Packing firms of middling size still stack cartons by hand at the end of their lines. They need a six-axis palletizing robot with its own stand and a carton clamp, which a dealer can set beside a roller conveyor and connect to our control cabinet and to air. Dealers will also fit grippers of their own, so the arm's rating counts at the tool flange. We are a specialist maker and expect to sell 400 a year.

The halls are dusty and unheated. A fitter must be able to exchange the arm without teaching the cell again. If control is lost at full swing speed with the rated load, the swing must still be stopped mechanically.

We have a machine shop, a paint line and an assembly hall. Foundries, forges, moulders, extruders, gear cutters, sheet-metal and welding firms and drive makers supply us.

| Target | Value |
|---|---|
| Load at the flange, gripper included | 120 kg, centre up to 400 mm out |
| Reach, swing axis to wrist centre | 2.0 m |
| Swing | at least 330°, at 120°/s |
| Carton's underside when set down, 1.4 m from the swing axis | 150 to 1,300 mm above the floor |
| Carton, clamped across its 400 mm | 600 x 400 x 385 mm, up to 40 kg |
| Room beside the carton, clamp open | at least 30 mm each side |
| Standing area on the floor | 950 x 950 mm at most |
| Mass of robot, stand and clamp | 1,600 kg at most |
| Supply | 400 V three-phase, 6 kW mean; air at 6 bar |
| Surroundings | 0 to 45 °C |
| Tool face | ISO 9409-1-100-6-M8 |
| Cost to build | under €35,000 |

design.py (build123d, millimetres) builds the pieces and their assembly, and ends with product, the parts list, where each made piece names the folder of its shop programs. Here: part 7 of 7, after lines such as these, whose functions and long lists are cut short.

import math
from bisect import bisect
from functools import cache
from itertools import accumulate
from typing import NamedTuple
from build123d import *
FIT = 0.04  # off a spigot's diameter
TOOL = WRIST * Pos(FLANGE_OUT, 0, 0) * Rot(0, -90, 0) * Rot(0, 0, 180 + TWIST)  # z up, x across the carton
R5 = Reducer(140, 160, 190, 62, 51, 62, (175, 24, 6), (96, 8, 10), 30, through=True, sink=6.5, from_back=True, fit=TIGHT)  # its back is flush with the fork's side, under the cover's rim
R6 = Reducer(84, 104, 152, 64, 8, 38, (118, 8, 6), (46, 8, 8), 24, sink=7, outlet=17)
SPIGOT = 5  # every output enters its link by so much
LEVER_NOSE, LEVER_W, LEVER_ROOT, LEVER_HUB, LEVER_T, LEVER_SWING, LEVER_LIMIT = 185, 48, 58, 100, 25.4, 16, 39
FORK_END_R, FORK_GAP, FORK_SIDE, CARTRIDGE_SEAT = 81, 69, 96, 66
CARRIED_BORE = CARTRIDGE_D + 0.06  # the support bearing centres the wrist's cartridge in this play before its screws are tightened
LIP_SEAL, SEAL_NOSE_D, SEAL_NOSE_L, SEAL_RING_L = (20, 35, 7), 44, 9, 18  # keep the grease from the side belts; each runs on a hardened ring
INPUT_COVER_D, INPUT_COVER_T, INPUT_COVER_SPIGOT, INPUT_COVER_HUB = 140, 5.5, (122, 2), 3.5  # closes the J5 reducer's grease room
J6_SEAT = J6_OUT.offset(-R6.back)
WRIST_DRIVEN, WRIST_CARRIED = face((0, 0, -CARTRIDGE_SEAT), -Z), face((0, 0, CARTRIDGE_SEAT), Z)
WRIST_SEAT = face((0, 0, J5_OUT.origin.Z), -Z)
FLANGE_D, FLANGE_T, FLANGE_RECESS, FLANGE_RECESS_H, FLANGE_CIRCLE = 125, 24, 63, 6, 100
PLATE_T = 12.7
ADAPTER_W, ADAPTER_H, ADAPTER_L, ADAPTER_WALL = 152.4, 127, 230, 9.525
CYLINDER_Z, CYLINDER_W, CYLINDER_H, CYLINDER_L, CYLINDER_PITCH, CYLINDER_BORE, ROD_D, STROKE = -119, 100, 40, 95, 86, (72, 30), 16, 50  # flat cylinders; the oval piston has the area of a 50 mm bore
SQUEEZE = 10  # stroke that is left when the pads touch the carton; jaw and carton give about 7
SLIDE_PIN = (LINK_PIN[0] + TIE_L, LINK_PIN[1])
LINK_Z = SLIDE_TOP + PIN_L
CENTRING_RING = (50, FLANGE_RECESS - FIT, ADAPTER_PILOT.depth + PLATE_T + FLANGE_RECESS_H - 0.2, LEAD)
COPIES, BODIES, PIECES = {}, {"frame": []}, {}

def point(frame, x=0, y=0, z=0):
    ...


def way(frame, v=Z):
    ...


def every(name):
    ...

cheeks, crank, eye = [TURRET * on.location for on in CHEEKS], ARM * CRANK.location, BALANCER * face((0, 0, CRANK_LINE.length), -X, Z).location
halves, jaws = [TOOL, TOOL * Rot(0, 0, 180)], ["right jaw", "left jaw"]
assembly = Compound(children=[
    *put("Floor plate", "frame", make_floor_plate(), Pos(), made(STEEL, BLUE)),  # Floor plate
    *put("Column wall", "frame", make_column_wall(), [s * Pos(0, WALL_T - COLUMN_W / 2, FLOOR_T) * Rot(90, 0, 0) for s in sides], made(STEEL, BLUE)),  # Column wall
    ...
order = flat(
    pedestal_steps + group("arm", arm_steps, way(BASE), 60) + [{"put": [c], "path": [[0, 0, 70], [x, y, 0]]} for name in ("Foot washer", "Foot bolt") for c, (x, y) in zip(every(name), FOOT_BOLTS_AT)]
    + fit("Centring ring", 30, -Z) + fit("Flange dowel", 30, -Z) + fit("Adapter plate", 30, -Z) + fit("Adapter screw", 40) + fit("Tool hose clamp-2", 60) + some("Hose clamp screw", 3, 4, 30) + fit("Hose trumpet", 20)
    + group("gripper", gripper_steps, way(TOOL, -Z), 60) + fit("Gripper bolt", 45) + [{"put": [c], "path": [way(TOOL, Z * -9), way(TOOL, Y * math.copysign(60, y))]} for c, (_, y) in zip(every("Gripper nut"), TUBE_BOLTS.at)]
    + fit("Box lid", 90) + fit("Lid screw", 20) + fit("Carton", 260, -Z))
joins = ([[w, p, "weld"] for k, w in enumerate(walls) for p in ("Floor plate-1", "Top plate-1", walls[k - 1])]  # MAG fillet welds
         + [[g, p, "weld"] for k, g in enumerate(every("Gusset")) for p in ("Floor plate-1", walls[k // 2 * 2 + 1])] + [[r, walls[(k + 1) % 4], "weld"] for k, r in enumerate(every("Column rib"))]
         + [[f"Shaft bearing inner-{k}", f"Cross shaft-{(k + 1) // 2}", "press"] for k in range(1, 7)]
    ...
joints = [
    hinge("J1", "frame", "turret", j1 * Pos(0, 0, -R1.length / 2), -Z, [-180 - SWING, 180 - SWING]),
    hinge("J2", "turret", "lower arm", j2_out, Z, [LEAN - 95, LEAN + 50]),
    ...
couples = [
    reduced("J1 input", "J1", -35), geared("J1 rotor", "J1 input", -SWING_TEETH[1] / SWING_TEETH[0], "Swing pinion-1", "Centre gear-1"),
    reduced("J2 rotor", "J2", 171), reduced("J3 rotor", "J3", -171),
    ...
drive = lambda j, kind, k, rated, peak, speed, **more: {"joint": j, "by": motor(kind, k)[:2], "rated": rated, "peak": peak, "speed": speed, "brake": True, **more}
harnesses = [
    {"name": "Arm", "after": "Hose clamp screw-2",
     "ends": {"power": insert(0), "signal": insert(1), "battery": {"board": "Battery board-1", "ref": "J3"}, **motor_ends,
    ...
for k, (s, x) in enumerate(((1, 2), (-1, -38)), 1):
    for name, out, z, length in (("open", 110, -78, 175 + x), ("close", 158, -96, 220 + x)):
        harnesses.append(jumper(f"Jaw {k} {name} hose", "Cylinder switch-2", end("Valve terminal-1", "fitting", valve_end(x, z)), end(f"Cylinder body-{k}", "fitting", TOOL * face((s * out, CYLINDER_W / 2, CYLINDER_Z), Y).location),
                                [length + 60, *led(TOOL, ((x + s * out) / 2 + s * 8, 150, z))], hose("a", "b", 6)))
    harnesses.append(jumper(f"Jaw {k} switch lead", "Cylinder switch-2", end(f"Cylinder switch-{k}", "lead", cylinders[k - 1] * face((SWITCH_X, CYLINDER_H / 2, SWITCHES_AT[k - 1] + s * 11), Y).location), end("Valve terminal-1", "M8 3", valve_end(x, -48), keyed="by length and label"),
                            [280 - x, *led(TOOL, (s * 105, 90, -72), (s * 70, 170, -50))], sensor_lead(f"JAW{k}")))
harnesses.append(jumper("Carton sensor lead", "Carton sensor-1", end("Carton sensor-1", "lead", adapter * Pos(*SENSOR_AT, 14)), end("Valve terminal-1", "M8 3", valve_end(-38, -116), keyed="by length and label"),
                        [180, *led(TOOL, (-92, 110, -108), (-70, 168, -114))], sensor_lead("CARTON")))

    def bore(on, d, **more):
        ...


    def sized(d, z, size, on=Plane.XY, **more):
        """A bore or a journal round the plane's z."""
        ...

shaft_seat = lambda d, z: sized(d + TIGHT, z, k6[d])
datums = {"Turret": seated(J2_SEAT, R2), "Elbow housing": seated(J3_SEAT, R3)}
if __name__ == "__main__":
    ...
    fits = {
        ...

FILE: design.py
        "Cross shaft": [shaft_seat(15, CARTRIDGE_SEAT)],
        "Input cover": [sized(LIP_SEAL[1], 2, "H8"), sized(INPUT_COVER_SPIGOT[0] - FIT, -1, "js7")],
        "Wrist housing": [bore(WRIST_SEAT.offset(SPIGOT), R5.out, size="H6"), bore(WRIST_CARRIED, CARRIED_BORE), bore(J6_SEAT, R6.body)],
        "Tool flange": [sized(FLANGE_RECESS, 3, "H7"), sized(R6.out, FLANGE_T + 2, "H7"), sized(FLANGE_D, 5, "h8")],
        "Centring ring": [sized(CENTRING_RING[1], 10, "js7")],
        "Adapter plate": [sized(FLANGE_RECESS, PLATE_T / 2, "H8")],
        "Adapter tube": [sized(FLANGE_RECESS, ADAPTER_H - 3, "H8")]}

    product = {
        "name": "Six-axis palletizing robot arm with carton clamp",
        "yearly": 400,
        "pieces": PIECES,
        "bodies": BODIES,
        "joins": joins,
        "joints": joints,
        "couples": couples,
        "loops": [{"between": [f"{side} tie rod", f"{side} jaw"], "at": point(h, *SLIDE_PIN, LINK_Z), "axis": way(h)} for side, h in zip(("right", "left"), halves)]
        + [{"between": ["balancer rod", "lower arm"], "at": point(eye), "axis": way(eye)}],
        "followers": [{"joint": "stop lever", "between": ["Stop lever-1", "Turret-1"], "pushed": True}],
        "stops": [{"joint": "stop lever", "at": s * LEVER_SWING, "between": ["Stop lever-1", f"J1 buffer-{k}"]} for s, k in ((1, 1), (-1, 2))]
        + [{"joint": "right jaw", "at": at, "between": ["Cylinder rod-1", "Cylinder body-1"]} for at in (-SQUEEZE, STROKE - SQUEEZE)],
        "drives": [drive("J1", "Swing", 1, 2000, 5000, 120), drive("J2", "Shoulder", 1, 4400, 8000, 115), drive("J3", "Elbow", 1, 2200, 4600, 120), drive("J4", "Wrist", 1, 800, 1600, 230),
                   drive("J5", "Wrist", 2, 800, 1600, 230, **{"with": "J4"}), drive("J6", "Twist", 1, 180, 450, 340, **{"with": "J4"}),
                   {"joint": "right jaw", "by": ["Cylinder body-1", "Cylinder rod-1"], "rated": 1000, "peak": 1050, "speed": 150}],  # the second cylinder pulls the left jaw as hard, and the linkage only centres them
        "tools": [{"on": "Tool flange-1", "at": point(TOOL), "payload_kg": 120}],
        "harnesses": harnesses,
        "tolerances": {name: {"general": "ISO 2768-mK", **({"datums": datums[name]} if name in datums else {}), "features": features} for name, features in fits.items()},
        "order": order,
        "show": [{"move": {"J2": 20, "J3": 22, "J5": -42}, "seconds": 1},
                 {"move": {"J1": 95, "J2": 10, "J3": 20, "J4": 35, "J5": -15, "J6": -90}, "seconds": 1.5},
                 {"move": {"J1": 95, "J2": -28, "J3": 8, "J4": 0, "J5": 20, "J6": -90}, "seconds": 1.2},
                 {"move": {"right jaw": STROKE - 2 * SQUEEZE}, "seconds": 0.4}, {"move": {"right jaw": 0}, "seconds": 0.4},
                 {"move": {"J1": 0, "J2": 0, "J3": 0, "J5": 0, "J6": 0}, "seconds": 1.7}],
        "stands": False,
        "mounted": ["Floor plate-1", *every("Floor anchor")],
        "spec": {"grams": 1400000, "volts": 400, "watts": 6000, "celsius": [0, 45], "mates": [["Tool flange-1", "PCD 100"]]},
    }
